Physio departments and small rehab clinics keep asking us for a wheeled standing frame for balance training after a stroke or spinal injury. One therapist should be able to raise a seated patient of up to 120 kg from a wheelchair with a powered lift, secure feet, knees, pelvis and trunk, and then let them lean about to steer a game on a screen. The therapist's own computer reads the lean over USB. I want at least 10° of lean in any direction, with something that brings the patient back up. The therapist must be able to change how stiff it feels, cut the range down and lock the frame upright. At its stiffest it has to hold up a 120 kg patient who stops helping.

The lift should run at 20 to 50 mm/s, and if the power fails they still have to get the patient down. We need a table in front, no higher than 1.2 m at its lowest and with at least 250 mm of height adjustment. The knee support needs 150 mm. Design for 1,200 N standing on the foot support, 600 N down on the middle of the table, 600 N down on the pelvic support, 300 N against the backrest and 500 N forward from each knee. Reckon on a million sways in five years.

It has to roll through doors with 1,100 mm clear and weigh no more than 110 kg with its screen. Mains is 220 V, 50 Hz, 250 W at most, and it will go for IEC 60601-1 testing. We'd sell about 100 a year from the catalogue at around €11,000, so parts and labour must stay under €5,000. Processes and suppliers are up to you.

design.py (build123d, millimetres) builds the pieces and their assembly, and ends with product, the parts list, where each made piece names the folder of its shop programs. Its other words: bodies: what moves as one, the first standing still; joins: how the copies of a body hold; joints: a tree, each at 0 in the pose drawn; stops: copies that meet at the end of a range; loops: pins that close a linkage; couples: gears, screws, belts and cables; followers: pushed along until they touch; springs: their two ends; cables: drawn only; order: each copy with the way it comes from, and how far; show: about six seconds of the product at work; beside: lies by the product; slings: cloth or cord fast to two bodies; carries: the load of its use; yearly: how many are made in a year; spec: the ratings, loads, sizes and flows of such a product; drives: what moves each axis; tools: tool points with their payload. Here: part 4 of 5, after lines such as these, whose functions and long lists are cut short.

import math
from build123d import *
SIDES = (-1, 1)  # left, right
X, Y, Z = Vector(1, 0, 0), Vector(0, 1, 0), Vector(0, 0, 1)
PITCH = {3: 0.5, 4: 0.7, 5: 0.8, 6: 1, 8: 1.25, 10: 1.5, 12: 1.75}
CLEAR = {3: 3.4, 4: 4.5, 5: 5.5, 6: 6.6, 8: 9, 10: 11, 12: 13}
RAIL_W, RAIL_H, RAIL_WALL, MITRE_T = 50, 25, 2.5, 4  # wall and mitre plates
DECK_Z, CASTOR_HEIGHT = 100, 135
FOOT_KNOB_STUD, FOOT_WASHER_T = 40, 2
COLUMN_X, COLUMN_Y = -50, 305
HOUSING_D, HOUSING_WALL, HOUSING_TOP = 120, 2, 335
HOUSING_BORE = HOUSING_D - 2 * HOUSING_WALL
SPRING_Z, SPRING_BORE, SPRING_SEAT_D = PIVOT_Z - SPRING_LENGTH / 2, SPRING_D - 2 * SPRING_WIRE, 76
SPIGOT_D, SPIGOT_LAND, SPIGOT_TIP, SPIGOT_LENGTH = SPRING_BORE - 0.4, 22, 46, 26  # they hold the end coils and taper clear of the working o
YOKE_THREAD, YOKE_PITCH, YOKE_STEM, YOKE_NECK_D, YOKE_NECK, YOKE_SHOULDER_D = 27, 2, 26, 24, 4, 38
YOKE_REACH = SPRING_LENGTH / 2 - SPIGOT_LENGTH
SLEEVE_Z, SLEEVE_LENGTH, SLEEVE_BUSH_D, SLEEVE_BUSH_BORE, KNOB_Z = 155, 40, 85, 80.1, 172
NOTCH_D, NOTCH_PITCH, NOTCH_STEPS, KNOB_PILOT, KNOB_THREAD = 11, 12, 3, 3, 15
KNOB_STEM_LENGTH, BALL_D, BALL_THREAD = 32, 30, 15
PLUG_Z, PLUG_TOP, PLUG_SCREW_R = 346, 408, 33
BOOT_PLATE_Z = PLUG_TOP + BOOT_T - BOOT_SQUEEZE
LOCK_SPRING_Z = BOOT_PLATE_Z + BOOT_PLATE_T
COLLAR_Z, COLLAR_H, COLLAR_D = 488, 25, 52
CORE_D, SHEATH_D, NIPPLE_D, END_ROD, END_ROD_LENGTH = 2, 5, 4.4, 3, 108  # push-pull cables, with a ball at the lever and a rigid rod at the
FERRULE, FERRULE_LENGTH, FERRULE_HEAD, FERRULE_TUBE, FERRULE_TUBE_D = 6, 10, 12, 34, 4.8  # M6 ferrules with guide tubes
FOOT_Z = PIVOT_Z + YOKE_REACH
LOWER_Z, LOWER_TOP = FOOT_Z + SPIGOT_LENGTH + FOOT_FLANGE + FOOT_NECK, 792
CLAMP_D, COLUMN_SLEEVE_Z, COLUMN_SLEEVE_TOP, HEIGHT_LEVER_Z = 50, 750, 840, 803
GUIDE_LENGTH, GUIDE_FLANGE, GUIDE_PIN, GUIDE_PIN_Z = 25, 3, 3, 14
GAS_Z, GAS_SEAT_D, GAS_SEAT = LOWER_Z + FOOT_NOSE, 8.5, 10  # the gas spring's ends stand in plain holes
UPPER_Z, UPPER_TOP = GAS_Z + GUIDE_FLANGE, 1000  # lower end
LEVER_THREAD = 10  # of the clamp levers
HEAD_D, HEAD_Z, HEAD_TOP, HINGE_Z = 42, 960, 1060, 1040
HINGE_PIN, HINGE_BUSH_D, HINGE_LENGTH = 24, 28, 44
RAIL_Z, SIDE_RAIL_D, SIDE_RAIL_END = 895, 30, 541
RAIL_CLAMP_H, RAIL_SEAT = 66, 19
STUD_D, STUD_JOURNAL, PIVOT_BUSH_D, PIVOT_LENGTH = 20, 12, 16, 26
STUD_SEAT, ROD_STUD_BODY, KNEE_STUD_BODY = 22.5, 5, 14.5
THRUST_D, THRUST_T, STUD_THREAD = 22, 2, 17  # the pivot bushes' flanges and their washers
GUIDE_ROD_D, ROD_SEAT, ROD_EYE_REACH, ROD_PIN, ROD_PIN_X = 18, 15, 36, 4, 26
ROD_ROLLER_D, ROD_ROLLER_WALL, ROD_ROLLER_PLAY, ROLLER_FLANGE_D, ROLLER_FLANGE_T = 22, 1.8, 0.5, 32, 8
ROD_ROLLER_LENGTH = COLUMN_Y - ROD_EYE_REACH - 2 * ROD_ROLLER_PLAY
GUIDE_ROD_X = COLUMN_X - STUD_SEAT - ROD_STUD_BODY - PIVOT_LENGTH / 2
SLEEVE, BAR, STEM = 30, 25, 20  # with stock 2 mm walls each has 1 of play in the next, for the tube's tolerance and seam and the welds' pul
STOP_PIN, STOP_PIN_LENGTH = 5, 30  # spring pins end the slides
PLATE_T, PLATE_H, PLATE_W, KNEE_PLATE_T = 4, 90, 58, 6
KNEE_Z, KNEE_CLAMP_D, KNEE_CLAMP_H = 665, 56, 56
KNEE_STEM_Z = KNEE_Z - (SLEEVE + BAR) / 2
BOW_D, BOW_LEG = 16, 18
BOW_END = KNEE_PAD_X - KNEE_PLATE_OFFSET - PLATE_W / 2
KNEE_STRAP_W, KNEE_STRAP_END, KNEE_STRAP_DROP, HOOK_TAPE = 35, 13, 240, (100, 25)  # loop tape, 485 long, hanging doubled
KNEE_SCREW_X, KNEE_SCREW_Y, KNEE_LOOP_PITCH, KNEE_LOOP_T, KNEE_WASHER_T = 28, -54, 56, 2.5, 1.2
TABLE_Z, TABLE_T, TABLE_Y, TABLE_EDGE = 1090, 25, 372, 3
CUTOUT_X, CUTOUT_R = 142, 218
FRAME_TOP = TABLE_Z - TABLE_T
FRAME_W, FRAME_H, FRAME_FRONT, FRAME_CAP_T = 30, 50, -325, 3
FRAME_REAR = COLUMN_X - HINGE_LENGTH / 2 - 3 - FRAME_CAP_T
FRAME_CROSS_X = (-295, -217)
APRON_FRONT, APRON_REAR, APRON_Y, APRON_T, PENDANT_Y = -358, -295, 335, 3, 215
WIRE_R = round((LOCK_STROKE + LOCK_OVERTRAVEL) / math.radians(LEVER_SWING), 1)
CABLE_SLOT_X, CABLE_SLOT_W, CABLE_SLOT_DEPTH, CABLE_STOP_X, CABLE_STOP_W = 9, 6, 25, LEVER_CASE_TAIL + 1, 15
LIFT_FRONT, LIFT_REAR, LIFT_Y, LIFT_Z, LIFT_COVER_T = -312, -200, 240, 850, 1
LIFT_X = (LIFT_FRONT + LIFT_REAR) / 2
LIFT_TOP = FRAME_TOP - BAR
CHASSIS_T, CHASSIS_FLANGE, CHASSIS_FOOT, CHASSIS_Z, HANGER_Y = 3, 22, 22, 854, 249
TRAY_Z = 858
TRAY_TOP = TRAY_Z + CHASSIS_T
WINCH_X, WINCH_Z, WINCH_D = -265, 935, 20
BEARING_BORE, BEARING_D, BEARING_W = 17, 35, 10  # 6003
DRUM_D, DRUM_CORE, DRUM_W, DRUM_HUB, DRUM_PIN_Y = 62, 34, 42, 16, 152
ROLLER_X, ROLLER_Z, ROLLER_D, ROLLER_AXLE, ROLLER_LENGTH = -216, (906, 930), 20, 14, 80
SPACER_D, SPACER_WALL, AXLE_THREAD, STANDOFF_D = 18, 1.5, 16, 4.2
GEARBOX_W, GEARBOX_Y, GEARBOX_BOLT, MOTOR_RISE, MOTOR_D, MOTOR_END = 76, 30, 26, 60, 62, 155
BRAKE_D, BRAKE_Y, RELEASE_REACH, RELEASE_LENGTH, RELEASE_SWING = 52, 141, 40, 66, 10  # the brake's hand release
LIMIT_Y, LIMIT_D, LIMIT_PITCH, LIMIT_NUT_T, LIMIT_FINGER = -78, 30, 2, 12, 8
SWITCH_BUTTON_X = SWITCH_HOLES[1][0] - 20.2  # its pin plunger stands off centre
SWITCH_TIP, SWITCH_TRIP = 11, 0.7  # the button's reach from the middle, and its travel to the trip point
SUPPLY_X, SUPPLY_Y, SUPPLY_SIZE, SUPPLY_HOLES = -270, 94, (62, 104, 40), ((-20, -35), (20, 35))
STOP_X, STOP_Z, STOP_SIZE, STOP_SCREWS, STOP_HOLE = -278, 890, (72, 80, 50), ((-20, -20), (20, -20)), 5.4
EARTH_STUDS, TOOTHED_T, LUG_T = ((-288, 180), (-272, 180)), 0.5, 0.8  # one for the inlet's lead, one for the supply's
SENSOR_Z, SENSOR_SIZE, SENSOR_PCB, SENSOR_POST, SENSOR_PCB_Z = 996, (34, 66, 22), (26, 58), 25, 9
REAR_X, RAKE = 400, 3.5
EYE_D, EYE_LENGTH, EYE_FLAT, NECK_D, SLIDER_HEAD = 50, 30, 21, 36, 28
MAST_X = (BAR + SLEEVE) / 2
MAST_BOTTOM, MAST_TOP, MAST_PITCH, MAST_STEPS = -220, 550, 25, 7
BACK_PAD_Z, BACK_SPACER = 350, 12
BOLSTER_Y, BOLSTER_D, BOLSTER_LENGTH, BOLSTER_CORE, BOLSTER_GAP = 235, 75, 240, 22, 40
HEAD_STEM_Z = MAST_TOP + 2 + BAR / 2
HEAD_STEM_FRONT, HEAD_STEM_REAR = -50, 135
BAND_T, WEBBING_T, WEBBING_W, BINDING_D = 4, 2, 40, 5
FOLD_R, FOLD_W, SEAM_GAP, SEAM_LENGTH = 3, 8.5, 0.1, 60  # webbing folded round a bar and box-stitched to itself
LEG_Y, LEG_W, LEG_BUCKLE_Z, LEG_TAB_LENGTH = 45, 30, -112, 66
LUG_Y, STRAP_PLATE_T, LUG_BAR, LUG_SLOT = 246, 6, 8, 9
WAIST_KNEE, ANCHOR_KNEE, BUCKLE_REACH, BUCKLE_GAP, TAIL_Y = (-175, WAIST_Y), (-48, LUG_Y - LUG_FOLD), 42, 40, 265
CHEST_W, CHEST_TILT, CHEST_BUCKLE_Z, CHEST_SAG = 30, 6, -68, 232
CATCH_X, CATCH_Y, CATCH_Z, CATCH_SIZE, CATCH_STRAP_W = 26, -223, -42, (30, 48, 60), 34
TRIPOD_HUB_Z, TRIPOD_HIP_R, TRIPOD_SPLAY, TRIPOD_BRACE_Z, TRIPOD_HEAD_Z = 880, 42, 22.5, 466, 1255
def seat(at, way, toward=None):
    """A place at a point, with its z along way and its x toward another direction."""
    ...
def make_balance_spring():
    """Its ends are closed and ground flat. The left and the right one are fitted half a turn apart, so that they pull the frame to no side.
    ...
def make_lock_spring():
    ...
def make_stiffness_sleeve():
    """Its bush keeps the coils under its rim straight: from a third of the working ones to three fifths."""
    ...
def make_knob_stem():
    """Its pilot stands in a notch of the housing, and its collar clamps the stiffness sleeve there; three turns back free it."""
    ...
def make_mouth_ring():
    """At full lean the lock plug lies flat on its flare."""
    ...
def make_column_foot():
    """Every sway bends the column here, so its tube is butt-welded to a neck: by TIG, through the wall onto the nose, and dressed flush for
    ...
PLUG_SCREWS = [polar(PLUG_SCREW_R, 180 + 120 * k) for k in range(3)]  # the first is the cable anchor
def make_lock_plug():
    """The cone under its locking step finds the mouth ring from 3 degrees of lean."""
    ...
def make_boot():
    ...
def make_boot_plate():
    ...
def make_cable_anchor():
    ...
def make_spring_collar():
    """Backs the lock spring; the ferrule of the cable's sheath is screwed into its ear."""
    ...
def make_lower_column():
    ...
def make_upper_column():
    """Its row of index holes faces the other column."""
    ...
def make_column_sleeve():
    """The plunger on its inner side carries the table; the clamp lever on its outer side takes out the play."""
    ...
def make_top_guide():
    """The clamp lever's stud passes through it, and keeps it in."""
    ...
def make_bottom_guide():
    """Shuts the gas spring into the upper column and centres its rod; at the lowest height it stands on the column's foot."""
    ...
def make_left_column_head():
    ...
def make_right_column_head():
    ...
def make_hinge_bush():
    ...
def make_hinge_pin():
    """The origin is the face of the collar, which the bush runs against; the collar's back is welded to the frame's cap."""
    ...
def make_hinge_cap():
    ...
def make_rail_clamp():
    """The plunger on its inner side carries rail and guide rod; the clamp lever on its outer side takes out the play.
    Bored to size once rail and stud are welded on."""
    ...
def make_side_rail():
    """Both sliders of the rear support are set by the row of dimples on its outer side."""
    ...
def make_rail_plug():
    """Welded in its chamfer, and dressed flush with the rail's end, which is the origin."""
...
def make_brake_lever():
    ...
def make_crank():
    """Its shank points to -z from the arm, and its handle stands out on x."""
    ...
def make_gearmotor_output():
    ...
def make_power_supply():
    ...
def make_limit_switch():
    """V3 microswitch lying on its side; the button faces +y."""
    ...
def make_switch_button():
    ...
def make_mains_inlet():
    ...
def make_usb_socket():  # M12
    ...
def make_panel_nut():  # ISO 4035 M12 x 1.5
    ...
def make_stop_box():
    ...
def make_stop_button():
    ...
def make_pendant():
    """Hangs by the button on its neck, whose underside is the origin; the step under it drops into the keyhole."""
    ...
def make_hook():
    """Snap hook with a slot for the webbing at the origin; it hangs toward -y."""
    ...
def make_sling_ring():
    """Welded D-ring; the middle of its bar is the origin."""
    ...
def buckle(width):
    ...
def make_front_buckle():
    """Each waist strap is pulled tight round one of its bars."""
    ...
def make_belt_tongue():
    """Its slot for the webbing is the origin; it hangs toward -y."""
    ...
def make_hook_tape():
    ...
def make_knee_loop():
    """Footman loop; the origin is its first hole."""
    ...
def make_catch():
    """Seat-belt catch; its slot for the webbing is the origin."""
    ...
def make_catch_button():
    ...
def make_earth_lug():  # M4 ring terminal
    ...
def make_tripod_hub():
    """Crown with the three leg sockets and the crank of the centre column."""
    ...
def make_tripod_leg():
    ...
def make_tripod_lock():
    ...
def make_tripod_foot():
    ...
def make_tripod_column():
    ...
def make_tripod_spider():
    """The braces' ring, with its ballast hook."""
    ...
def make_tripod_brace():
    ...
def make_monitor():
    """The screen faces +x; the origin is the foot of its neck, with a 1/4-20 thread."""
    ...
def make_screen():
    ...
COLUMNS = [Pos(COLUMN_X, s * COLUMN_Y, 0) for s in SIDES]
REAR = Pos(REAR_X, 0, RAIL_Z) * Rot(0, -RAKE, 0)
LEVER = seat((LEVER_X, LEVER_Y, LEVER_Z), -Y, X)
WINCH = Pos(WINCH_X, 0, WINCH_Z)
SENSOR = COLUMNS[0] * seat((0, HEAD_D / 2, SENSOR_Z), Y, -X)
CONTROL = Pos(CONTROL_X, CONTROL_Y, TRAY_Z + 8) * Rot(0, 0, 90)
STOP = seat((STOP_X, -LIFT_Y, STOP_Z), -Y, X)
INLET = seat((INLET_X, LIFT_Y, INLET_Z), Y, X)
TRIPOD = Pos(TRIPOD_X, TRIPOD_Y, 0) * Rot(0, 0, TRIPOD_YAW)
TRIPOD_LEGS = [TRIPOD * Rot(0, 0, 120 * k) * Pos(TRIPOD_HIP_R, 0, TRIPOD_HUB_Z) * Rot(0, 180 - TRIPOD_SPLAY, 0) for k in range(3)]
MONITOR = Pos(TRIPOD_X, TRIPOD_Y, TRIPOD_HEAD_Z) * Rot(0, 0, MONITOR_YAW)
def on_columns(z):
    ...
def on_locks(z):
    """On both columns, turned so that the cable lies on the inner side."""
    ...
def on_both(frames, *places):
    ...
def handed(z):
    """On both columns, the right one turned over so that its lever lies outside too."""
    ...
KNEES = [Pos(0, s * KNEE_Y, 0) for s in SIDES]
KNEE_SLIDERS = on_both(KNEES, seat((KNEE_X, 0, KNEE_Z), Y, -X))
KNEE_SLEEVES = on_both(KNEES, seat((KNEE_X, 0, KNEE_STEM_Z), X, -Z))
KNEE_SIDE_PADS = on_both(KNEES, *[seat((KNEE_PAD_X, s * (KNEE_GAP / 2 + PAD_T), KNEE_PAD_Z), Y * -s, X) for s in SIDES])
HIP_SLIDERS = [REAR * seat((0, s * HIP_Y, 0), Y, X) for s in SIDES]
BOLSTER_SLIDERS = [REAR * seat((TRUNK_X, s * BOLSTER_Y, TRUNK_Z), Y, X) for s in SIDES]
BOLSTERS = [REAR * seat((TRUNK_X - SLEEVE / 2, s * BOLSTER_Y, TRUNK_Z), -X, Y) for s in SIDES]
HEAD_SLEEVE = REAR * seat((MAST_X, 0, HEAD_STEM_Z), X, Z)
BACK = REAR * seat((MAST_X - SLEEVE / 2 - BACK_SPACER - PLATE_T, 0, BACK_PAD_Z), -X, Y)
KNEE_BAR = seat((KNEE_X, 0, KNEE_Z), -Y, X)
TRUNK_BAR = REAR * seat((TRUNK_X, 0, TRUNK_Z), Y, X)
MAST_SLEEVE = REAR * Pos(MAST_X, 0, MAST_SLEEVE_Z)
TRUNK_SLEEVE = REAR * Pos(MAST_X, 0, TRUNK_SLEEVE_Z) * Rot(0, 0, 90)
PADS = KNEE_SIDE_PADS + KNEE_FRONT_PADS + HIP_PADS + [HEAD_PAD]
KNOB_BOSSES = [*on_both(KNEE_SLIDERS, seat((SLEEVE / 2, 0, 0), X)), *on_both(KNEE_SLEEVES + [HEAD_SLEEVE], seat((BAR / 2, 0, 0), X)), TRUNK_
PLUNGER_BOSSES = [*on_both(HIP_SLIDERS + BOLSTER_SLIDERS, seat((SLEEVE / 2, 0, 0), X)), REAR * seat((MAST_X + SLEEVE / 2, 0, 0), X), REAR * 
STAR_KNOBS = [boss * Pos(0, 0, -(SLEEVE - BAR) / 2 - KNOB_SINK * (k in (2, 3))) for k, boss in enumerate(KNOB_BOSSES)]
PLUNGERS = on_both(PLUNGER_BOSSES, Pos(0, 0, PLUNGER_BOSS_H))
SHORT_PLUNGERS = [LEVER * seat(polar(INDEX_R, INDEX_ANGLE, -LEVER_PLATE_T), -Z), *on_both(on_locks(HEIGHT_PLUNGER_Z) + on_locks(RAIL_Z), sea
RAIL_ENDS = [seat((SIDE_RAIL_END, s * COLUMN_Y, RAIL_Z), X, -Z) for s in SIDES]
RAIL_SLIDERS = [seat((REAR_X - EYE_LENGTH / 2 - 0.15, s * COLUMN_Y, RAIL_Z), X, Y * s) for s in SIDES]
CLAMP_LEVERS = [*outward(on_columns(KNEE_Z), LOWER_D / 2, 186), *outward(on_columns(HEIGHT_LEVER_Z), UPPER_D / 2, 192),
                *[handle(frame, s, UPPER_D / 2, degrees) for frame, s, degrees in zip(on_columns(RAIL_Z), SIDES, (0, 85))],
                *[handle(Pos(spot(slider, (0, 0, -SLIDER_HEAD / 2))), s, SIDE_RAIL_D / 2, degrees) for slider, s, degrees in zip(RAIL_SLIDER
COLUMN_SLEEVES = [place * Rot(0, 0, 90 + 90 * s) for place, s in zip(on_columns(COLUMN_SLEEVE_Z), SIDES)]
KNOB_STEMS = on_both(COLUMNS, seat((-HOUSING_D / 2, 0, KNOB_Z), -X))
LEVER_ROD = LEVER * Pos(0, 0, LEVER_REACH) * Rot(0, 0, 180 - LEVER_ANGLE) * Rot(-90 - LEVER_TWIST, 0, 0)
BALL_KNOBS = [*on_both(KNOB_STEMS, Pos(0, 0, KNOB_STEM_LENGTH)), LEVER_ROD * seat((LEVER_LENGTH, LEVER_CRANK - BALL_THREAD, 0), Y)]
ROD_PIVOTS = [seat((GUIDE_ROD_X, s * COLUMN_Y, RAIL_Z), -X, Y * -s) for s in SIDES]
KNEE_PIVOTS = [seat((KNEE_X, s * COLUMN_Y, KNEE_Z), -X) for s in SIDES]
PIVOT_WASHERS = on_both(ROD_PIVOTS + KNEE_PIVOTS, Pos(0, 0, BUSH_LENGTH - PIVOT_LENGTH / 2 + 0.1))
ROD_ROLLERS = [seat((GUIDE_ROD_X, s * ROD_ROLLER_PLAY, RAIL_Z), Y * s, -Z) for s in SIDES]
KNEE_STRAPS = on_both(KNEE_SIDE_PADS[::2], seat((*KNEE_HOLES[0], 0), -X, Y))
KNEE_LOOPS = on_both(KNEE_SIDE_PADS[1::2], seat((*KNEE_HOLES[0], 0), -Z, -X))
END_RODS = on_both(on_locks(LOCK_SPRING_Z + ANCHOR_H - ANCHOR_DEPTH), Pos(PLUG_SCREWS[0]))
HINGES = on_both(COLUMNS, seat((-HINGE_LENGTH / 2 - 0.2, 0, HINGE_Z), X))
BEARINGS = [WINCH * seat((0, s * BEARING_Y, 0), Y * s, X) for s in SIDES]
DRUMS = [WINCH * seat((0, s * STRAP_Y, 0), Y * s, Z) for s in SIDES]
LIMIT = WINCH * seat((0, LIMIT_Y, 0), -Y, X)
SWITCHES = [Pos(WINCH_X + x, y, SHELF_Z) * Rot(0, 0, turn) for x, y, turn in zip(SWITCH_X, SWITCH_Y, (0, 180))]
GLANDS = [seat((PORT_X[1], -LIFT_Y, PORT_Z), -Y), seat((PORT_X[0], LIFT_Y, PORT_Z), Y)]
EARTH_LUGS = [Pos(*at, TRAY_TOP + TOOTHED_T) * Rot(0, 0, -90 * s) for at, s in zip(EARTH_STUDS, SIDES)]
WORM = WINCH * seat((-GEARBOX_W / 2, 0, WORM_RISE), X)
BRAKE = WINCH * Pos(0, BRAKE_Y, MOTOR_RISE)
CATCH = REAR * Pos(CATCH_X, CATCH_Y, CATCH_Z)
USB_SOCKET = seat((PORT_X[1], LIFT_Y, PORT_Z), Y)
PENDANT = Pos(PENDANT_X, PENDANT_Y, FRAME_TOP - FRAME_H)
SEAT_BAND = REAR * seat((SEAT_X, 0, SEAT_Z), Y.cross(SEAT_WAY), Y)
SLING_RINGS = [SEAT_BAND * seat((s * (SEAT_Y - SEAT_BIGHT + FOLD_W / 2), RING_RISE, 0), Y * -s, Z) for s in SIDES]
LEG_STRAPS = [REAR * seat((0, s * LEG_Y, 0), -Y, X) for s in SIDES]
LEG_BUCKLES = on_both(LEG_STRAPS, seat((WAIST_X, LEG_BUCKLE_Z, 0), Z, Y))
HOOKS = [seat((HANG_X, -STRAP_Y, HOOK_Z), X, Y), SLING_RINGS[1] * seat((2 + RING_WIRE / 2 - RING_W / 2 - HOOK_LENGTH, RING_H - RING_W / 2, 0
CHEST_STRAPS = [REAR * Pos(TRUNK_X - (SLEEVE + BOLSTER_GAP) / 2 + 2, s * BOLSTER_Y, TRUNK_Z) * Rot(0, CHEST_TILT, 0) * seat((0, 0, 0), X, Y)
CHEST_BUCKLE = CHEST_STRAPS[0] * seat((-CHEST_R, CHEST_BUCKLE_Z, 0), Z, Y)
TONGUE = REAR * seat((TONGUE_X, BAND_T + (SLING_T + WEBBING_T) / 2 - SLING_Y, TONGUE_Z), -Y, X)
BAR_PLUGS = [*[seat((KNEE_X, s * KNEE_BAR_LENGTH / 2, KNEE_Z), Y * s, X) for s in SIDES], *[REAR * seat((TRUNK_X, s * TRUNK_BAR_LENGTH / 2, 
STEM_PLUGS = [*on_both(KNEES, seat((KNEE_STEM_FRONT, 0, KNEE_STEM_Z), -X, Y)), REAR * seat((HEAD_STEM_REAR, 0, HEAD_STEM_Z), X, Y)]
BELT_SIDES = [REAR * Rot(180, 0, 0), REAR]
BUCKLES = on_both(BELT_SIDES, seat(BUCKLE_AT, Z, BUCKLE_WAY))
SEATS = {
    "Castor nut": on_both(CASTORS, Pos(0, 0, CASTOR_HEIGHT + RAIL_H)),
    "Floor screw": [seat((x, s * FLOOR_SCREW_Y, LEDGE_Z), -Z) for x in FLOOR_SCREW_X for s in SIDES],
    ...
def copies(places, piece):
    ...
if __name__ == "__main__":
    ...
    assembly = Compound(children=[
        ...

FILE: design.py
        *copies(on_locks(SPRING_Z), make_balance_spring()),  # Balance spring
        *copies(on_columns(SLEEVE_Z), make_stiffness_sleeve()),  # Stiffness sleeve
        *copies(on_columns(SLEEVE_Z), make_sleeve_bush()),  # Sleeve bush
        *copies(KNOB_STEMS, make_knob_stem()),  # Knob stem
        *copies(BALL_KNOBS, make_ball_knob()),  # Ball knob
        *copies(on_columns(HOUSING_TOP), make_mouth_ring()),  # Mouth ring
        *copies(on_columns(FOOT_Z), make_column_foot()),  # Column foot
        *copies(on_columns(LOWER_Z), make_lower_column()),  # Lower column
        *copies(on_locks(PLUG_Z), make_lock_plug()),  # Lock plug
        *copies(on_locks(PLUG_TOP), make_boot()),  # Boot
        *copies(on_locks(BOOT_PLATE_Z), make_boot_plate()),  # Boot plate
        *copies(on_both(on_locks(LOCK_SPRING_Z), Pos(PLUG_SCREWS[0]) * Rot(0, 0, 90)), make_cable_anchor()),  # Cable anchor
        *copies(on_columns(LOCK_SPRING_Z), make_lock_spring()),  # Lock spring
        *copies(on_locks(COLLAR_Z), make_spring_collar()),  # Spring collar
        *copies(END_RODS, dowel(END_ROD, END_ROD_LENGTH)),  # Cable rod
        *copies(COLUMN_SLEEVES, make_column_sleeve()),  # Column sleeve
        *copies(on_both(COLUMN_SLEEVES, Pos(0, 0, COLUMN_SLEEVE_TOP - COLUMN_SLEEVE_Z)), make_top_guide()),  # Top guide
        *copies(on_locks(UPPER_Z), make_bottom_guide()),  # Bottom guide
        *copies(on_locks(UPPER_Z), make_upper_column()),  # Upper column
        *copies(on_columns(GAS_Z), make_gas_rod()),  # Gas spring rod
        *copies(on_columns(GAS_Z), make_gas_cylinder()),  # Gas spring
        COLUMNS[0] * Pos(0, 0, HEAD_Z) * make_left_column_head(),  # Left column head-1
        COLUMNS[1] * Pos(0, 0, HEAD_Z) * make_right_column_head(),  # Right column head-1
        *copies(on_both(HINGES, Pos(0, 0, 0.2)), make_hinge_bush()),  # Hinge bush
        *copies(HINGES, make_hinge_pin()),  # Hinge pin
        *copies(on_both(HINGES, Pos(0, 0, HINGE_LENGTH + 0.4)), make_hinge_cap()),  # Hinge cap
        *copies(handed(RAIL_Z), make_rail_clamp()),  # Rail clamp
        *copies([column * seat((RAIL_SEAT, 0, RAIL_Z), X, Y * s) for column, s in zip(COLUMNS, SIDES)], make_side_rail()),  # Side rail
        *copies(RAIL_ENDS, make_rail_plug()),  # Rail plug
        *copies(RAIL_ENDS, make_rail_stop()),  # Rail stop
        *copies(on_both(COLUMNS, seat((-STUD_SEAT, 0, RAIL_Z), -X)), make_rod_stud()),  # Rod stud
        *copies(ROD_PIVOTS, make_rod_eye()),  # Rod eye
        seat((GUIDE_ROD_X, 0, RAIL_Z), Y, X) * make_guide_rod(),  # Guide rod-1
        *copies(ROD_ROLLERS, make_rod_roller()),  # Rod roller
        *copies(on_both(ROD_ROLLERS, Pos(0, 0, ROD_ROLLER_LENGTH - ROLLER_FLANGE_T)), make_roller_flange()),  # Roller flange
        *copies(on_both(ROD_PIVOTS, Pos(0, 0, -PIVOT_LENGTH / 2)), make_pivot_bush()),  # Pivot bush
        *copies(on_both(KNEE_PIVOTS, Pos(0, 0, -PIVOT_LENGTH / 2)), make_knee_bush()),  # Knee bush
        *copies(PIVOT_WASHERS, ring(THRUST_D, CLEAR[6], THRUST_T)),  # Pivot washer
        *copies(CLAMP_LEVERS, make_clamp_lever()),  # Clamp lever
        *copies(handed(KNEE_Z), make_knee_clamp()),  # Knee clamp
        *copies(on_both(COLUMNS, seat((-STUD_SEAT, 0, KNEE_Z), -X)), make_knee_stud()),  # Knee stud
        KNEE_BAR * make_knee_bar(),  # Knee bar-1
        *copies(KNEE_SLIDERS + HIP_SLIDERS + BOLSTER_SLIDERS, make_slider()),  # Slider
        *copies(KNEE_SLEEVES + [HEAD_SLEEVE], make_stem_sleeve()),  # Stem sleeve
        *copies(KNOB_BOSSES, make_knob_boss()),  # Knob boss
        *copies(STAR_KNOBS, star_knob(KNOB_STUD)),  # Star knob
        *copies(on_both(KNEES, seat((KNEE_STEM_MIDDLE, 0, KNEE_STEM_Z), X, -Z)), make_knee_stem()),  # Knee stem
        *copies(on_both(KNEES, Pos(BOW_END, 0, KNEE_STEM_Z - (STEM + BOW_D) / 2)), make_knee_bow()),  # Knee bow
        *copies(KNEE_SIDE_PADS, make_knee_plate()),  # Knee plate
        *copies(PADS[len(KNEE_SIDE_PADS):], make_pad_plate()),  # Pad plate
        *copies(KNEE_SIDE_PADS, make_knee_board()),  # Knee board
        *copies(PADS[len(KNEE_SIDE_PADS):], make_pad_board()),  # Pad board
        *copies(PADS, make_pad_foam()),  # Pad foam
        *copies(PADS, make_pad_cover()),  # Pad cover
        *copies(KNEE_STRAPS, make_knee_strap()),  # Knee strap
        *copies(on_both(KNEE_STRAPS, Pos(KNEE_STRAP_END, WEBBING_T, 0)), make_hook_tape()),  # Hook tape
        *copies(KNEE_LOOPS, make_knee_loop()),  # Knee loop
        *copies(BAR_PLUGS, tube_plug(BAR, BAR)),  # Bar plug
        REAR * seat((MAST_X, 0, MAST_BOTTOM), -Z, X) * tube_plug(BAR, BAR),  # Mast plug-1
        *copies(STEM_PLUGS, tube_plug(STEM, STEM)),  # Stem plug
        *copies([Pos(FRAME_FRONT, s * COLUMN_Y, HINGE_Z) for s in SIDES], make_frame_side()),  # Frame side
        *copies([seat((FRAME_REAR, s * COLUMN_Y, HINGE_Z), X, Y) for s in SIDES], make_frame_cap()),  # Frame cap
        *copies([seat((FRAME_FRONT, s * COLUMN_Y, HINGE_Z), -X, Y) for s in SIDES], tube_plug(FRAME_W, FRAME_H)),  # Frame plug
        *copies([seat((x, 0, FRAME_TOP - BAR / 2), Y, -Z) for x in FRAME_CROSS_X], make_frame_cross()),  # Frame cross
        *copies([Pos(x, s * HANGER_Y, LIFT_TOP) for x in FRAME_CROSS_X for s in SIDES], make_frame_bush()),  # Frame bush
        Pos(0, 0, FRAME_TOP - FRAME_H - APRON_T) * make_apron(),  # Apron-1
        seat((-155, -COLUMN_Y - FRAME_W / 2, HINGE_Z - 12), -Y, X) * make_rating_plate(),  # Rating plate-1
        Pos(0, 0, FRAME_TOP) * make_table(),  # Table-1
        Pos(CUTOUT_X, 0, TABLE_Z) * make_edge_cushion(),  # Edge cushion-1
        LEVER * make_lever_plate(),  # Lever plate-1
        LEVER * make_lever_case(),  # Lever case-1
        LEVER * Pos(CABLE_STOP_X + FERRULE_LENGTH / 2, WIRE_R, 0) * make_cable_stop(),  # Cable stop-1
        LEVER * make_lever_drum(),  # Lever drum-1
        LEVER_ROD * make_lever_rod(),  # Lever rod-1
        Pos(LIFT_X, 0, 0) * make_left_lift_end(),  # Left lift end-1
        Pos(LIFT_X, 0, 0) * make_right_lift_end(),  # Right lift end-1
        Pos(0, 0, TRAY_Z) * make_lift_tray(),  # Lift tray-1
        Pos(WINCH_X, 0, 0) * make_motor_bracket(),  # Motor bracket-1
        Pos(LIFT_X, 0, 0) * make_rear_cover(),  # Rear cover-1
        Pos(LIFT_FRONT, 0, 0) * make_front_cover(),  # Front cover-1
        WINCH * make_gearmotor(),  # Gearmotor-1
        WINCH * make_gearmotor_output(),  # Gearmotor output-1

        WORM * make_gearmotor_worm(),  # Gearmotor worm-1
        BRAKE * make_brake_yoke(),  # Brake yoke-1
        BRAKE * seat((-RELEASE_REACH, 0, 0), -X) * make_brake_lever(),  # Brake lever-1
        seat((WINCH_X, LIFT_Y + 2, WINCH_Z + MOTOR_RISE), Y, -Z) * make_crank(),  # Crank-1
        WINCH * seat((0, 0, 0), Y, Z) * make_winch_shaft(),  # Winch shaft-1
        WINCH * Pos(0, 0, WINCH_D / 2 - KEY_DEPTH) * Rot(0, 0, 90) * make_key(),  # Key-1
        *copies(DRUMS, make_strap_drum()),  # Strap drum
        *copies([WINCH * Pos(0, s * DRUM_PIN_Y, -16) for s in SIDES], dowel(6, 32)),  # Drum pin
        *copies(BEARINGS, ring(22.8, BEARING_BORE, BEARING_W)),  # Bearing inner ring
        *copies(BEARINGS, ring(BEARING_D, 23, BEARING_W)),  # Bearing outer ring
        *copies(BEARINGS, make_bearing_case()),  # Bearing case
        *copies([seat((ROLLER_X, 0, z), Y) for z in ROLLER_Z], make_roller_axle()),  # Roller axle
        *copies([seat((ROLLER_X, -SPACER_HALF, z), Y) for z in ROLLER_Z], make_roller_spacer()),  # Roller spacer
        *copies([seat((ROLLER_X, s * (SPACER_HALF + 0.3), z), Y * s) for z in ROLLER_Z for s in SIDES], make_strap_roller()),  # Strap roller
        LIMIT * Rot(0, 180, 0) * Rot(0, 0, 90) * make_limit_screw(),  # Limit screw-1
        LIMIT * make_limit_nut(),  # Limit nut-1
        *copies(SWITCHES, make_limit_switch()),  # Limit switch
        *copies(on_both(SWITCHES, seat((SWITCH_BUTTON_X, SWITCH_TIP - 7, 5), Y)), make_switch_button()),  # Switch button
        Pos(SUPPLY_X, SUPPLY_Y, TRAY_TOP) * make_power_supply(),  # Power supply-1
        *copies([Pos(x, y, TRAY_Z) for x, y in STANDOFFS], ring(STANDOFF_D, 3, 8)),  # Standoff
        CONTROL * make_control_board(),  # Control board-1
        INLET * make_mains_inlet(),  # Mains inlet-1
        *copies(EARTH_LUGS, make_earth_lug()),  # Earth lug
        Pos(0, 0, 0) * make_mains_guard(),  # Mains guard-1
        USB_SOCKET * make_usb_socket(),  # USB socket-1
        *copies(GLANDS, make_gland()),  # Cable gland
        *copies([seat((WINCH_X, s * LIFT_Y, WINCH_Z + MOTOR_RISE), Y * s) for s in SIDES], make_grommet()),  # Grommet
        STOP * make_stop_box(),  # Stop box-1
        STOP * Pos(0, 0, STOP_SIZE[2]) * make_stop_button(),  # Stop button-1
        PENDANT * make_pendant(),  # Pendant-1
        *copies(HOOKS, make_hook()),  # Strap hook
        SENSOR * make_sensor_case(),  # Sensor case-1
        SENSOR * Pos(0, 0, SENSOR_PCB_Z) * make_sensor_board(),  # Sensor board-1
        SENSOR * Pos(0, 0, SENSOR_SIZE[2]) * make_sensor_lid(),  # Sensor lid-1
        *copies(RAIL_SLIDERS, make_rail_slider()),  # Rail slider
        *copies(on_both(RAIL_SLIDERS, Pos(0, 0, EYE_LENGTH + 0.35)), open_ring(42, 34, 1.75)),  # Circlip
        *copies([seat((REAR_X - EYE_LENGTH / 2, s * COLUMN_Y, RAIL_Z), X, Y * -s) for s in SIDES], make_crossbar_eye()),  # Crossbar eye
        REAR * seat((0, 0, 0), Y, X) * make_crossbar(),  # Crossbar-1
        MAST_SLEEVE * make_mast_sleeve(),  # Mast sleeve-1
        REAR * Pos(MAST_X, 0, MAST_MIDDLE) * make_mast(),  # Mast-1
        REAR * Pos(MAST_X, 0, HEAD_POST_MIDDLE) * make_head_post(),  # Head post-1
        REAR * seat(((HEAD_STEM_FRONT + HEAD_STEM_REAR) / 2, 0, HEAD_STEM_Z), X, Y) * make_head_stem(),  # Head stem-1
        TRUNK_SLEEVE * make_trunk_sleeve(),  # Trunk sleeve-1
        TRUNK_BAR * make_trunk_bar(),  # Trunk bar-1
        BACK * Pos(0, 0, -PLATE_T - BACK_SPACER / 2) * make_back_spacer(),  # Back spacer-1
        BACK * make_back_plate(),  # Back plate-1
        BACK * make_back_board(),  # Back board-1
        BACK * make_back_foam(),  # Back foam-1
        BACK * make_back_cover(),  # Back cover-1
        *copies(BOLSTERS, make_bolster_tube()),  # Bolster tube
        *copies(on_both(BOLSTERS, Pos(0, 0, BOLSTER_GAP)), make_bolster()),  # Bolster
        CHEST_STRAPS[0] * make_left_chest_strap(),  # Left chest strap-1
        CHEST_STRAPS[1] * make_right_chest_strap(),  # Right chest strap-1
        CHEST_BUCKLE * buckle(CHEST_W),  # Chest buckle-1
        *copies(PLUNGER_BOSSES, make_plunger_boss()),  # Plunger boss
        *copies(PLUNGERS, make_plunger_body()),  # Index plunger
        *copies(PLUNGERS, make_plunger_knob()),  # Plunger knob
        *copies(SHORT_PLUNGERS, make_short_plunger_body()),  # Short plunger
        *copies(SHORT_PLUNGERS, make_short_plunger_knob()),  # Short plunger knob
        REAR * make_sling(),  # Sling-1
        REAR * make_sling_wing(),  # Sling wing-1
        SEAT_BAND * make_sling_hanger(),  # Sling hanger-1
        SEAT_BAND * make_sling_seat(),  # Sling seat-1
        *copies(LEG_STRAPS, make_leg_strap()),  # Leg strap
        *copies(LEG_BUCKLES, buckle(LEG_W)),  # Leg buckle
        *copies(on_both(LEG_BUCKLES, seat((BUCKLE_GAP / 2, 0, 0), Y, Z)), make_leg_tab()),  # Leg tab
        *copies(SLING_RINGS, make_sling_ring()),  # Sling ring
        REAR * make_back_band(),  # Back band-1
        *copies(BELT_SIDES, make_waist_strap()),  # Waist strap
        REAR * seat((WAIST_X - FOLD_W / 2, 0, 0), Z, Y) * make_front_buckle(),  # Front buckle-1
        *copies(BELT_SIDES, make_anchor_strap()),  # Anchor strap
        *copies(BUCKLES, buckle(WEBBING_W)),  # Buckle
        REAR * seat((0, -TAIL_Y, 0), -Y, X) * make_left_strap_tail(),  # Left strap tail-1
        REAR * seat((0, TAIL_Y, 0), -Y, X) * make_right_strap_tail(),  # Right strap tail-1
        *copies([REAR * seat((-BAR / 2, s * LUG_Y, 0), Y, -X) for s in SIDES], make_strap_plate()),  # Strap plate
        TONGUE * Pos(0, -10, 0) * make_tongue_strap(),  # Tongue strap-1
        TONGUE * make_belt_tongue(),  # Belt tongue-1
        REAR * seat((0, CATCH_Y, 0), -Y, X) * make_catch_strap(),  # Catch strap-1
        CATCH * make_catch(),  # Belt catch-1
        CATCH * make_catch_button(),  # Catch button-1
        TRIPOD * Pos(0, 0, TRIPOD_HUB_Z) * make_tripod_hub(),  # Tripod hub-1
        *copies(TRIPOD_LEGS, make_tripod_leg()),  # Tripod leg
        *copies(TRIPOD_LEGS, make_tripod_lock()),  # Tripod lock
        *copies(TRIPOD_LEGS, make_tripod_foot()),  # Tripod foot
        TRIPOD * make_tripod_column(),  # Tripod column-1
        TRIPOD * Pos(0, 0, TRIPOD_BRACE_Z) * make_tripod_spider(),  # Tripod spider-1
        *copies([TRIPOD * Rot(0, 0, 120 * k) * Pos(0, 0, TRIPOD_BRACE_Z) for k in range(3)], make_tripod_brace()),  # Tripod brace
        MONITOR * make_monitor(),  # Monitor-1
        MONITOR * make_screen(),  # Screen-1
        *copies(SEATS["Castor nut"], lock_nut(12, 18, 10.8, 14.4)),  # Castor nut
        *copies(SEATS["Floor screw"], tapping_screw(4.8, 19)),  # Floor screw
        *copies(SEATS["Post screw"], cap_screw(6, 35)),  # Post screw
        *copies(SEATS["Platform screw"], flush_screw(6, 30)),  # Platform screw
        *copies(SEATS["Foot washer"], ring(24, 8.4, FOOT_WASHER_T)),  # Foot washer
        *copies(SEATS["Foot knob nut"], lock_nut(8, 13, 6.8, 9.2)),  # Foot knob nut
        *copies(SEATS["Foot bolt"], cap_screw(10, 20)),  # Foot bolt
        *copies(SEATS["Mouth screw"], button_screw(5, 8)),  # Mouth screw
        *copies(SEATS["Boot screw"], button_screw(5, 16)),  # Boot screw
        *copies(SEATS["Anchor screw"], set_screw(4, 6)),  # Anchor screw
        *copies(SEATS["Collar screw"], set_screw(6, 6)),  # Collar screw
        *copies(SEATS["Sleeve screw"], set_screw(5, 5)),  # Sleeve screw
        *copies(SEATS["Pivot screw"], button_screw(6, 16)),  # Pivot screw
        *copies(SEATS["Hinge screw"], button_screw(8, 20)),  # Hinge screw
        *copies(SEATS["Table screw"], tapping_screw(4.8, 22)),  # Table screw
        *copies(SEATS["Lever case screw"], cap_screw(5, 20)),  # Lever case screw
        *copies(SEATS["Lever screw"], set_screw(6, 8)),  # Lever screw
        *copies(SEATS["Hanger screw"], cap_screw(6, 16)),  # Hanger screw
        *copies(SEATS["Cover screw"], button_screw(3, 6)),  # Cover screw
        *copies(SEATS["Bearing screw"], flush_screw(4, 16)),  # Bearing screw
        *copies(SEATS["Axle screw"], button_screw(6, 16)),  # Axle screw
        *copies(SEATS["Gearbox screw"], cap_screw(6, 14)),  # Gearbox screw
        *copies(SEATS["Bracket screw"], button_screw(6, 14)),  # Bracket screw
        *copies(SEATS["Bracket nut"], lock_nut(6, 10, 5.2, 7)),  # Bracket nut
        *copies(SEATS["Supply screw"], button_screw(3, 8)),  # Supply screw
        *copies(SEATS["Control screw"], button_screw(3, 6)),  # Control screw
        *copies(SEATS["Switch screw"], button_screw(3, 14)),  # Switch screw
        *copies(SEATS["Limit set screw"], set_screw(5, 8)),  # Limit set screw
        *copies(SEATS["Strap screw"], button_screw(4, 6)),  # Strap screw
        *copies(SEATS["Inlet screw"], button_screw(3, 8)),  # Inlet screw
        *copies(SEATS["Earth screw"], button_screw(4, 12)),  # Earth screw
        *copies(SEATS["Toothed washer"], ring(8, 4.3, TOOTHED_T)),  # Toothed washer
        *copies(SEATS["Guard screw"], button_screw(4, 6)),  # Guard screw
        *copies(SEATS["Earth nut"], lock_nut(4, 7, 3.2, 5)),  # Earth nut
        *copies(SEATS["Stop screw"], cap_screw(4, 10)),  # Stop screw
        *copies(SEATS["Stop nut"], make_clinch_nut()),  # Stop nut
        *copies(SEATS["Panel nut"], make_panel_nut()),  # Panel nut
        *copies(SEATS["Sensor screw"], button_screw(4, 10)),  # Sensor screw
        *copies(SEATS["Lid screw"], tapping_screw(2.9, 22)),  # Lid screw
        *copies(SEATS["Pad screw"], tapping_screw(3.5, 19)),  # Pad screw
        *copies(SEATS["Knee washer"], ring(15, 5.3, KNEE_WASHER_T)),  # Knee washer
        *copies(SEATS["Knee screw"], tapping_screw(4.8, 16)),  # Knee screw
        *copies(SEATS["Rail stop washer"], ring(16, 8.4, 0.5)),  # Rail stop washer
        *copies(SEATS["Rail stop screw"], make_shoulder_screw()),  # Rail stop screw
        *copies(SEATS["Cable ferrule"], make_ferrule()),  # Cable ferrule
        *copies(SEATS["Cable nipple"], make_nipple()),  # Cable nipple
        *copies(SEATS["Slide stop"], spring_pin(STOP_PIN, STOP_PIN_LENGTH)),  # Slide stop
        *copies(SEATS["Rod pin"], spring_pin(ROD_PIN, BAR - 1)),  # Rod pin
        *copies(SEATS["Guide pin"], dowel(GUIDE_PIN, 6)),  # Guide pin
    ])

DARK, BRIGHT = "#35373a paint", "stainless steel"
STEEL, STRONG_STEEL, STAINLESS, ALUMINIUM, ACETAL = "mild steel S235", "structural steel S355", "stainless steel 304", "aluminium 6061-T6", "acetal (POM)"

# Material, finish, pieces
MADE = [
    (STEEL, DARK, "Castor block, Spring housing, Boot plate, Column sleeve, Knee clamp, "
                  "Frame side, Frame cap, Frame cross, Frame bush, Apron, Lever plate, Cable stop, Left lift end, Right lift end, Lift tray, Rear cover, Front cover"),
    (STRONG_STEEL, DARK, "Base rail, Rail ramp, Rail end, Mitre plate, Cross member, Front ledge, Rear ledge, Hinge pin, Left column head, Right column head, Knee stud"),
    (STRONG_STEEL, "chrome", "Guide rod, Rod eye, Column foot, Lower column, Upper column, Rail clamp, Side rail, Rail plug, Rod stud"),
    (STRONG_STEEL, "zinc steel", "Roller axle"),
    (STEEL, "zinc steel", "Motor bracket, Mains guard, Lever drum, Knob stem, Cable anchor"),
    ("steel C45", "zinc steel", "Winch shaft, Lever rod"),
    ("alloy steel 42CrMo4", "zinc steel", "Gimbal yoke"),
    (STAINLESS, BRIGHT, "Knee bar, Knee stem, Knee bow, Pad plate, Back plate, Crossbar eye, Crossbar, Head post, Head stem, Trunk sleeve, Trunk bar, Back spacer, Strap plate, Plunger boss"),
    (STAINLESS, DARK, "Slider, Stem sleeve, Mast sleeve, Knob boss, Bolster tube"),
    (STAINLESS, "#75777a steel", "Mast, Knee plate"),
    (ALUMINIUM, "aluminium", "Platform post, Hinge cap, Spring foot, Stiffness sleeve, Mouth ring, Strap drum, Bearing case, Roller spacer, Rail slider, Limit screw"),
    (ALUMINIUM, DARK, "Spring collar, Lever case"),
    (ALUMINIUM, "black anodised aluminium", "Rail stop"),
    ("aluminium 5052-H32", "aluminium", "Rating plate"),
    ("phosphor bronze", "bronze", "Gimbal block, Hinge bush, Knee bush"),
    ("spring steel", "zinc steel", "Balance spring, Lock spring"),
    (ACETAL, "white plastic", "Lock plug, Top guide, Bottom guide, Pivot bush, Strap roller, Limit nut"),
    (ACETAL, "#a9abad plastic", "Rod roller, Roller flange"),
    ("plywood", "#e6d2b8 birch", "Floor board, Foot board, Platform"),
    ("plywood", "#d6ad82 birch", "Table"),
    ("plywood", "#3c3d3f paint", "Pad board, Knee board, Back board"),
    ("foam", "grey foam", "Pad foam, Back foam"),
    ("foam", "black rubber", "Bolster, Edge cushion"),
    ("leather", "#1c1c1e plastic", "Pad cover, Back cover"),
    ("rubber EPDM", "black rubber", "Boot"),
    ("fabric", "#0b4a48 fabric", "Sling, Sling wing"),
    ("fabric", "black fabric", "Back band, Waist strap, Anchor strap, Left strap tail, Right strap tail, Left chest strap, Right chest strap, Knee strap, Catch strap, Tongue strap, "
                               "Sling hanger, Sling seat, Leg strap, Leg tab, Foot strap, Foot flap"),
    ("FR4", "green", "Control board, Sensor board"),
    ("PA12", "black plastic", "Sensor case, Sensor lid"),
]
STANDARD = {
    "Drum pin": "ISO2338 6x32", "Bearing inner ring": "BEARING 6003", "Bearing outer ring": "BEARING 6003", "Standoff": "STANDOFF M3x8", "Cable gland": "GLAND M12",
    "Castor nut": "ISO7040 M12", "Floor screw": "TAPPING 4.8x19", "Post screw": "ISO4762 M6x35", "Platform screw": "ISO10642 M6x30", "Foot knob nut": "ISO7040 M8", "Foot bolt": "ISO4762 M10x20",
    "Mouth screw": "ISO7380 M5x8", "Boot screw": "ISO7380 M5x16", "Anchor screw": "ISO4026 M4x6", "Collar screw": "ISO4026 M6x6", "Sleeve screw": "ISO4026 M5x5", "Pivot screw": "ISO7380 M6x16",
    "Hinge screw": "ISO7380 M8x20", "Table screw": "TAPPING 4.8x22", "Earth screw": "ISO7380 M4x12", "Earth nut": "ISO10511 M4", "Lever case screw": "ISO4762 M5x20", "Lever screw": "ISO4026 M6x8", "Hanger screw": "ISO4762 M6x16",
    "Cover screw": "ISO7380 M3x6", "Bearing screw": "ISO10642 M4x16", "Axle screw": "ISO7380 M6x16", "Gearbox screw": "ISO4762 M6x14", "Bracket screw": "ISO7380 M6x14", "Bracket nut": "ISO7040 M6", "Supply screw": "ISO7380 M3x8",
    "Control screw": "ISO7380 M3x6", "Switch screw": "ISO7380 M3x14", "Limit set screw": "ISO4026 M5x8", "Strap screw": "ISO7380 M4x6", "Inlet screw": "ISO7380 M3x8", "Stop screw": "ISO4762 M4x10", "Stop nut": "CLINCH M4",
    "Sensor screw": "ISO7380 M4x10", "Lid screw": "TAPPING 2.9x22", "Pad screw": "TAPPING 3.5x19", "Guard screw": "ISO7380 M4x6", "Guide pin": "ISO2338 3x6",
    "Knee screw": "TAPPING 4.8x16", "Rail stop washer": "DIN137 M8",
}


def thread(male, d, start, end, pitch=None):
    """Start and end are points, or heights on the piece's z axis."""
    ends = [list(p) if hasattr(p, "__iter__") else [0, 0, p] for p in (start, end)]
    return {"male": male, "d": d, "pitch": pitch or PITCH[d], "from": ends[0], "to": ends[1]}


def unit(name, material, finish, grams, *threads):
    return {"bought": name, "material": material, "finish": finish, "grams": grams, **({"threads": list(threads)} if threads else {})}


CASTOR = "swivel castor 100 mm with total brake, M12 stem, 100 kg"
GAS_SPRING = "gas spring 8/19, 310 stroke, 230 N, plain 8 mm ends"
GEARMOTOR = "DC motor 24 V 150 W with self-locking double worm gearbox 250:1, crank socket and spring brake with hand release"
PLUNGER, SHORT_PLUNGER = "index plunger M12 x 1.5, 6 mm pin", "short index plunger M12 x 1.5, 6 mm pin, with rest position"
STOP_STATION = "emergency stop switch station, latching, 2 NC contacts 10 A"
LIMIT_SWITCH = "V3 microswitch, NC contact 5 A"
CATCH_NAME = "seat-belt clip with end release"
TRIPOD_NAME, MONITOR_NAME = "braced aluminium tripod with crank column", "22 inch LCD monitor with tripod neck"
PLASTIC, GREY = "black plastic", "#6b6c6e plastic"
BOUGHT = {
    "Castor stem": unit(CASTOR, "steel", "zinc steel", 120, thread(True, 12, CASTOR_HEIGHT, CASTOR_HEIGHT + RAIL_H + 15)),
    "Castor fork": unit(CASTOR, "steel", "zinc steel", 340),
    "Castor hub": unit(CASTOR, "PP", "#a9abad plastic", 80),
    "Castor tyre": unit(CASTOR, "TPU", "#6f7072 rubber", 110),
    "Gas spring": unit(GAS_SPRING, "steel", "black paint", 450),
    "Gas spring rod": unit(GAS_SPRING, "steel", "chrome", 150),
    "Gearmotor": unit(GEARMOTOR, "aluminium", "grey paint", 3200, *[thread(False, 6, (x, -GEARBOX_Y, z), (x, 14 - GEARBOX_Y, z)) for x, z in GEARBOX_SCREWS]),
    "Gearmotor output": unit(GEARMOTOR, "steel", "steel", 230),
    "Gearmotor worm": unit(GEARMOTOR, "steel", "steel", 140),
    "Brake yoke": unit(GEARMOTOR, "steel", "zinc steel", 30, thread(False, 6, (-RELEASE_REACH, 0, 0), (10 - RELEASE_REACH, 0, 0))),
    "Brake lever": unit("ball lever M6 x 66", "steel", "red plastic", 20, thread(True, 6, 0, -8)),
    "Crank": unit("hand crank 50 with 6 mm hexagon", "steel", "blackened steel", 55),
    "Key": unit("parallel key DIN 6885 A 6x6x40", "steel", "steel", 11),
    "Gimbal pin": unit("hardened and ground dowel pin ISO 8734 10x16", "steel", "steel", 10),
    "Slide stop": unit("spring pin ISO 8752 5x30", "stainless steel", "stainless steel", 3),
    "Circlip": unit("circlip DIN 471 36x1.75", "spring steel", "blackened steel", 6),
    "Rod pin": unit("spring pin ISO 8752 4x24", "stainless steel", "stainless steel", 1.5),
    "Sleeve bush": unit("wrapped bush ISO 3547 80 x 85 x 40, acetal-lined", "steel", "steel", 180),
    "Knee washer": unit("washer ISO 7093 5", "steel", "blackened steel", 1.4),
    "Foot washer": unit("washer ISO 7093 8", "steel", "blackened steel", 6),
    "Knee loop": unit("footman loop for 35 mm webbing", "steel", "blackened steel", 15),
    "Pivot washer": unit("washer ISO 7094 6", "steel", "zinc steel", 5),
    "Toothed washer": unit("toothed lock washer DIN 6798 A 4.3", "spring steel", "zinc steel", 0.2),
    "Panel nut": unit("gland lock nut M12 x 1.5", "brass", "nickel", 2, thread(False, 12, 0, 3, 1.5)),
    "Clamp lever": unit("adjustable clamp lever M10 x 18 with brass pad", "zinc", "black paint", 100, thread(True, LEVER_THREAD, LEVER_PAD, LEVER_STUD)),
    "Star knob": unit("star knob 32, M8 x 18 stud with cone point", "PA6", PLASTIC, 24, thread(True, 8, 0, KNOB_STUD)),
    "Foot strap knob": unit("star knob 32, M8 x 40 stud", "PA6", PLASTIC, 32, thread(True, 8, 0, FOOT_KNOB_STUD)),
    "Ball knob": unit("ball knob 30, M10", "bakelite", PLASTIC, 17, thread(False, 10, 0, BALL_THREAD)),
    "Index plunger": unit(PLUNGER, "steel", "blackened steel", 35, thread(True, 12, 0, -PLUNGER_THREAD, 1.5)),
    "Plunger knob": unit(PLUNGER, "steel", PLASTIC, 22),
    "Short plunger": unit(SHORT_PLUNGER, "steel", "blackened steel", 24, thread(True, 12, 0, -SHORT_THREAD, 1.5)),
    "Short plunger knob": unit(SHORT_PLUNGER, "steel", PLASTIC, 15),
    "Rail stop screw": unit("shoulder screw DIN 923 M6 x 5 with locking patch", "steel", "blackened steel", 7, thread(True, 6, 0, -9)),
    "Cable ferrule": unit("cable ferrule M6 with guide tube", "brass", "nickel", 7, thread(True, FERRULE, 0, -FERRULE_LENGTH)),
    "Cable rod": unit("cable end rod 3 x 108, swaged on the core", "stainless steel", "stainless steel", 6),
    "Cable nipple": unit("ball nipple 4.4, swaged on the core", "stainless steel", "stainless steel", 0.3),
    "Mast plug": unit("tube plug 25 x 25", "LDPE", PLASTIC, 4),
    "Bar plug": unit("tube plug 25 x 25", "LDPE", PLASTIC, 4),
    "Stem plug": unit("tube plug 20 x 20", "LDPE", PLASTIC, 3),
    "Frame plug": unit("tube plug 50 x 30", "LDPE", PLASTIC, 8),
    "Limit switch": unit(LIMIT_SWITCH, "PBT", PLASTIC, 7),
    "Switch button": unit(LIMIT_SWITCH, "PBT", "red plastic", 1),
    "Power supply": unit("medical power supply 220 V to 24 V 200 W", "aluminium", "aluminium", 330, *[thread(False, 3, (x, y, 0), (x, y, 6)) for x, y in SUPPLY_HOLES]),
    "Mains inlet": unit("mains inlet IEC 60320 C14 250 V with two-pole switch and two 2 A fuses", "PA6", PLASTIC, 40),
    "Earth lug": unit("ring terminal M4, 1 mm2", "copper", "tin", 1),
    "USB socket": unit("USB-C panel socket M12", "brass", "nickel", 12, thread(True, 12, 0, -18, 1.5)),
    "Grommet": unit("cable grommet 14 x 7", "rubber", "black rubber", 1),
    "Stop box": unit(STOP_STATION, "ABS", "#dcdee0 plastic", 140),
    "Stop button": unit(STOP_STATION, "ABS", "#c8141e plastic", 20),
    "Pendant": unit("hand control pendant, two hold-to-run buttons 24 V", "ABS", GREY, 110),
    "Strap hook": unit("snap hook for 38 mm webbing, 500 kg", "steel", "blackened steel", 45),
    "Sling ring": unit("welded D-ring 45 x 5 for 40 mm webbing, 500 kg", "steel", "blackened steel", 23),
    "Buckle": unit("cam buckle clip for 40 mm webbing, 400 kg", "steel", "black paint", 60),
    "Front buckle": unit("quick-release buckle clip for 40 mm webbing, adjustable at both ends, 400 kg", "aluminium", "black paint", 65),
    "Chest buckle": unit("side-release buckle clip for 30 mm webbing, adjustable", "acetal", PLASTIC, 16),
    "Leg buckle": unit("side-release buckle clip for 30 mm webbing, adjustable, 200 kg", "aluminium", "black paint", 30),
    "Hook tape": unit("sew-on hook tape 25 x 100", "PA6", PLASTIC, 2),
    "Belt tongue": unit("seat-belt tongue clip 22", "steel", "blackened steel", 40),
    "Belt catch": unit(CATCH_NAME, "ABS", PLASTIC, 105),
    "Catch button": unit(CATCH_NAME, "ABS", "#6e2a24 plastic", 5),
    "Tripod hub": unit(TRIPOD_NAME, "PA6", GREY, 220),
    "Tripod leg": unit(TRIPOD_NAME, "aluminium", "aluminium", 190),
    "Tripod lock": unit(TRIPOD_NAME, "PA6", GREY, 25),
    "Tripod foot": unit(TRIPOD_NAME, "PA6", GREY, 30),
    "Tripod column": unit(TRIPOD_NAME, "aluminium", "aluminium", 320, thread(True, 6.35, TRIPOD_HEAD_Z, TRIPOD_HEAD_Z + 7, 1.27)),
    "Tripod spider": unit(TRIPOD_NAME, "PA6", GREY, 40),
    "Tripod brace": unit(TRIPOD_NAME, "aluminium", "aluminium", 20),
    "Monitor": unit(MONITOR_NAME, "ABS", PLASTIC, 2100, thread(False, 6.35, 0, 9, 1.27)),
    "Screen": unit(MONITOR_NAME, "glass", "#1d1e20 plastic", 400),
}
MADE_NAMES = [name for material, finish, names in MADE for name in names.split(", ")]
PIECES = {name: {"folder": name.lower().replace(" ", "_"), "material": material, "finish": finish} for material, finish, names in MADE for name in names.split(", ")}
PIECES |= {name: {"bought": standard} for name, standard in STANDARD.items()} | BOUGHT
PIECES["Castor nut"]["finish"] = "blackened steel"
FOOT_TOP, KNOB_HEIGHT = SPRING_Z - DECK_Z + SPIGOT_LENGTH, KNOB_Z - SLEEVE_Z
THREADS = {  # between two made pieces
    "Spring foot": [thread(False, YOKE_THREAD, FOOT_TOP, FOOT_TOP - YOKE_STEM - 4, YOKE_PITCH)],
    "Column foot": [thread(False, YOKE_THREAD, 0, YOKE_STEM + 4, YOKE_PITCH)],
    "Gimbal yoke": [thread(True, YOKE_THREAD, -YOKE_REACH - YOKE_NECK, -YOKE_REACH - YOKE_STEM, YOKE_PITCH)],
    "Stiffness sleeve": [thread(False, 8, (-HOUSING_BORE / 2, 0, KNOB_HEIGHT), (-SLEEVE_BUSH_D / 2, 0, KNOB_HEIGHT))],
    "Knob stem": [thread(True, 8, -KNOB_PILOT, -KNOB_THREAD)],
    "Lock plug": [thread(False, 5, PLUG_SCREWS[0] + Z * (PLUG_TOP - PLUG_Z), PLUG_SCREWS[0] + Z * (PLUG_TOP - PLUG_Z - 14))],
    "Cable anchor": [thread(True, 5, 0, -15)],
    "Limit screw": [thread(True, LIMIT_D, -16, 18, LIMIT_PITCH)],
    "Limit nut": [thread(False, LIMIT_D, -LIMIT_NUT_T / 2, LIMIT_NUT_T / 2, LIMIT_PITCH)],
}
for name, threads in THREADS.items():
    PIECES[name]["threads"] = threads


def n(piece, *numbers):
    return [f"{piece}-{k}" for k in numbers]


def upto(piece, count):
    return n(piece, *range(1, count + 1))


def each(pieces, k=1):
    return [f"{piece}-{k}" for piece in pieces.split(", ")]


def share(piece, k, count):
    """The k-th lot of count copies."""
    return n(piece, *range((k - 1) * count + 1, k * count + 1))


def every(fasteners):
    return [copy for name in fasteners.split(", ") for copy in upto(name, len(SEATS[name]))]

BOARDS = upto("Knee board", len(KNEE_SIDE_PADS)) + upto("Pad board", len(PADS) - len(KNEE_SIDE_PADS))


def pad(k):
    return [BOARDS[k - 1], *each("Pad foam, Pad cover", k), *share("Pad screw", k, 2)]


HANDS = [(1, "left", -1), (2, "right", 1)]
BODIES = {"base": []}
for k in range(1, 5):
    BODIES |= {f"fork {k}": n("Castor fork", k), f"wheel {k}": each("Castor hub, Castor tyre", k)}
for k, hand, s in HANDS:
    BODIES |= {
        f"{hand} sleeve": each("Stiffness sleeve, Sleeve bush", k),
        f"{hand} sleeve knob": each("Knob stem, Ball knob", k),
        f"{hand} gimbal": n("Gimbal block", k),
        f"{hand} column": [*each("Column foot, Lower column, Lock spring, Spring collar, Collar screw, Column sleeve, Top guide, Gas spring rod", k), *n("Gimbal yoke", 2 * k), *share("Gimbal pin", 2 * k, 2),
                           *share("Sleeve screw", k, 2), *each("Clamp lever, Cable ferrule", 2 + k), *n("Short plunger", 1 + k)],
        f"{hand} lock": [*each("Lock plug, Boot, Boot plate, Cable anchor, Cable rod", k), *share("Boot screw", k, 2), *share("Anchor screw", k, 2)],
        f"{hand} upper column": [*each("Upper column, Bottom guide, Gas spring, Hinge bush", k), *share("Guide pin", k, 2), f"{hand.title()} column head-1"],
        f"{hand} rail": each("Rail clamp, Side rail, Rail plug, Rail stop washer, Rail stop screw, Rod stud, Pivot washer, Pivot screw", k) + n("Clamp lever", 4 + k) + n("Short plunger", 3 + k),
        f"{hand} rail stop": n("Rail stop", k),
        f"{hand} rod roller": each("Rod roller, Roller flange", k),
        f"{hand} knee clamp": each("Knee clamp, Knee stud, Clamp lever", k) + each("Pivot washer, Pivot screw", 2 + k),
        f"{hand} knee slider": each("Slider, Stem sleeve, Knob boss, Star knob", k) + n("Knob boss", 2 + k),
        f"{hand} knee knob": n("Star knob", 2 + k),
        f"{hand} knee pads": [*each("Knee stem, Knee bow, Pad plate, Stem plug, Knee strap, Hook tape, Knee loop, Knee washer, Knee screw", k), *share("Knee screw", 1 + k, 2),
                              *share("Knee plate", k, 2), *pad(2 * k - 1), *pad(2 * k), *pad(4 + k)],
        f"{hand} rail slider": each("Rail slider, Circlip", k) + n("Clamp lever", 6 + k),
        f"{hand} hip pad": each("Slider, Pad plate", 2 + k) + each("Plunger boss, Index plunger", k) + pad(6 + k),
        f"{hand} bolster": [*each("Bolster tube, Bolster", k), *n("Slider", 4 + k), *each("Plunger boss, Index plunger", 2 + k), f"{hand.title()} chest strap-1"],
        f"switch button {k}": n("Switch button", k),
    }
BODIES["left upper column"] += each("Sensor case, Sensor board, Sensor lid") + every("Sensor screw, Lid screw")
BODIES["left bolster"] += ["Chest buckle-1"]
PLUNGER_KNOBS = upto("Plunger knob", 6) + upto("Short plunger knob", len(SHORT_PLUNGERS))
BODIES |= {f"plunger {k}": [knob] for k, knob in enumerate(PLUNGER_KNOBS, 1)}
BODIES |= {
    "table": [*[c for k in (1, 2) for c in each("Frame side, Frame cap, Frame plug, Frame cross, Hinge pin, Hinge cap, Bearing outer ring, Bearing case, Roller axle, Roller spacer, Limit switch, Cable gland, Grommet, Earth lug, Cable ferrule", k)],
              *each("Apron, Rating plate, Table, Edge cushion, Lever plate, Cable stop, Lever case, Left lift end, Right lift end, Lift tray, Motor bracket, Rear cover, Front cover, Gearmotor, Power supply, Control board, "
                    "Mains inlet, Mains guard, USB socket, Stop box, Pendant, Crank, Short plunger"), *upto("Standoff", 4), *upto("Frame bush", 4),
              *every("Hinge screw, Table screw, Earth screw, Earth nut, Lever case screw, Hanger screw, Cover screw, Bearing screw, Axle screw, Gearbox screw, Bracket screw, Bracket nut, Supply screw, Control screw, Switch screw, "
                     "Inlet screw, Stop screw, Stop nut, Panel nut, Toothed washer, Guard screw")],
    **{f"roller {k}": n("Strap roller", k) for k in range(1, 5)},
    "lock lever": [*each("Lever drum, Lever rod, Lever screw"), "Ball knob-3", *every("Cable nipple")],
    "winch": [*each("Gearmotor output, Winch shaft, Key, Limit screw, Limit set screw"), *[c for k in (1, 2) for c in each("Strap drum, Drum pin, Bearing inner ring", k)], *every("Strap screw")],
    "worm": ["Gearmotor worm-1"],
    "brake release": each("Brake yoke, Brake lever"),
    "limit nut": ["Limit nut-1"],
    "hook": ["Strap hook-1"],
    "stop button": ["Stop button-1"],
    "guide rod": ["Guide rod-1", *upto("Rod eye", 2), *upto("Rod pin", 2), *upto("Pivot bush", 2)],
    "knee bar": ["Knee bar-1", *upto("Knee bush", 2), *upto("Bar plug", 2), *upto("Slide stop", 4)],
    "crossbar": [*each("Crossbar, Mast sleeve, Sling, Sling wing, Sling hanger, Sling seat, Back band, Front buckle, Left strap tail, Right strap tail, Catch strap, Belt catch, Catch button, Tongue strap, Belt tongue"),
                 *each("Plunger boss, Index plunger", 5), "Strap hook-2", *[c for k in (1, 2) for c in each("Crossbar eye, Waist strap, Anchor strap, Buckle, Sling ring, Strap plate, Leg strap, Leg buckle, Leg tab", k)]],
    "mast": ["Mast-1", "Mast plug-1", *n("Slide stop", 7, 8), *each("Plunger boss, Index plunger", 6)],
    "trunk bar": [*each("Trunk sleeve, Trunk bar, Back spacer, Back plate, Back board, Back foam, Back cover"), *each("Knob boss, Star knob", 6), *n("Bar plug", 3, 4), *n("Slide stop", 5, 6), *n("Pad screw", 19, 20, 21, 22)],
    "head post": ["Head post-1", "Stem sleeve-3", *each("Knob boss, Star knob", 5)],
    "head pad": ["Head stem-1", "Stem plug-3", "Pad plate-5", *pad(9)],
}


def joined(how, first, *others):
    return [[first, other, how] for other in others]


JOINS = [
    *joined("weld", "Cross member-1", *upto("Base rail", 2), *upto("Spring housing", 2)),
    *[j for k in range(1, 5) for j in joined("weld", f"Mitre plate-{2 * k - 1}", f"Base rail-{2 - k % 2}", f"Rail ramp-{k}") + joined("weld", f"Mitre plate-{2 * k}", *each("Rail ramp, Rail end", k))],
    *[j for k in range(1, 5) for j in joined("weld", *each("Rail end, Castor block", k))],
    *[j for k in range(1, 5) for j in joined("press", f"Gimbal yoke-{k}", *share("Gimbal pin", k, 2))],
    *[j for k in range(1, 10) for j in joined("glue", BOARDS[k - 1], f"Pad foam-{k}", f"Pad cover-{k}")],
    *joined("glue", "Back board-1", "Back foam-1", "Back cover-1"),
    *joined("press", "Knee bar-1", *upto("Slide stop", 4)), *joined("press", "Trunk bar-1", *n("Slide stop", 5, 6)), *joined("press", "Mast-1", *n("Slide stop", 7, 8)),
    *joined("weld", "Lift tray-1", "Left lift end-1", "Right lift end-1"), *joined("press", "Lift tray-1", *upto("Standoff", 4)), *joined("press", "Left lift end-1", *upto("Stop nut", 2)),
    *joined("weld", "Lever plate-1", "Frame cross-1", "Cable stop-1"), *joined("glue", "Frame side-1", "Rating plate-1"), *joined("glue", "Table-1", "Edge cushion-1"),
    *joined("rests", "Pendant-1", "Apron-1"), *joined("snap", "Grommet-1", "Left lift end-1"), *joined("snap", "Grommet-2", "Right lift end-1"), *joined("press", "Crank-1", "Grommet-2"),
    *joined("weld", "Mast sleeve-1", "Crossbar-1", "Plunger boss-5"), *joined("weld", "Mast-1", "Plunger boss-6"), *joined("press", "Mast-1", "Mast plug-1"),
    *joined("weld", "Trunk sleeve-1", "Trunk bar-1", "Back spacer-1", "Knob boss-6"), *joined("weld", "Back spacer-1", "Back plate-1"),
    *joined("weld", "Stem sleeve-3", "Head post-1", "Knob boss-5"), *joined("weld", "Head stem-1", "Pad plate-5"), *joined("press", "Head stem-1", "Stem plug-3"),
    *joined("sew", "Sling wing-1", "Back band-1", "Waist strap-1"), *joined("sew", "Sling-1", "Back band-1", "Waist strap-2", *upto("Leg tab", 2)), *joined("sew", "Back band-1", "Tongue strap-1"),
    *joined("sew", "Sling seat-1", "Back band-1", "Sling hanger-1", *upto("Leg strap", 2)),
    *joined("linked", "Strap hook-2", "Sling ring-2"), *joined("clamp", "Front buckle-1", *upto("Waist strap", 2)),
    *joined("tie", "Catch strap-1", "Crossbar-1"),
    *joined("clamp", "Belt catch-1", "Catch strap-1"), *joined("clamp", "Belt tongue-1", "Tongue strap-1"), *joined("clamp", "Chest buckle-1", "Left chest strap-1"),  # the webbing is sewn through their slots
]
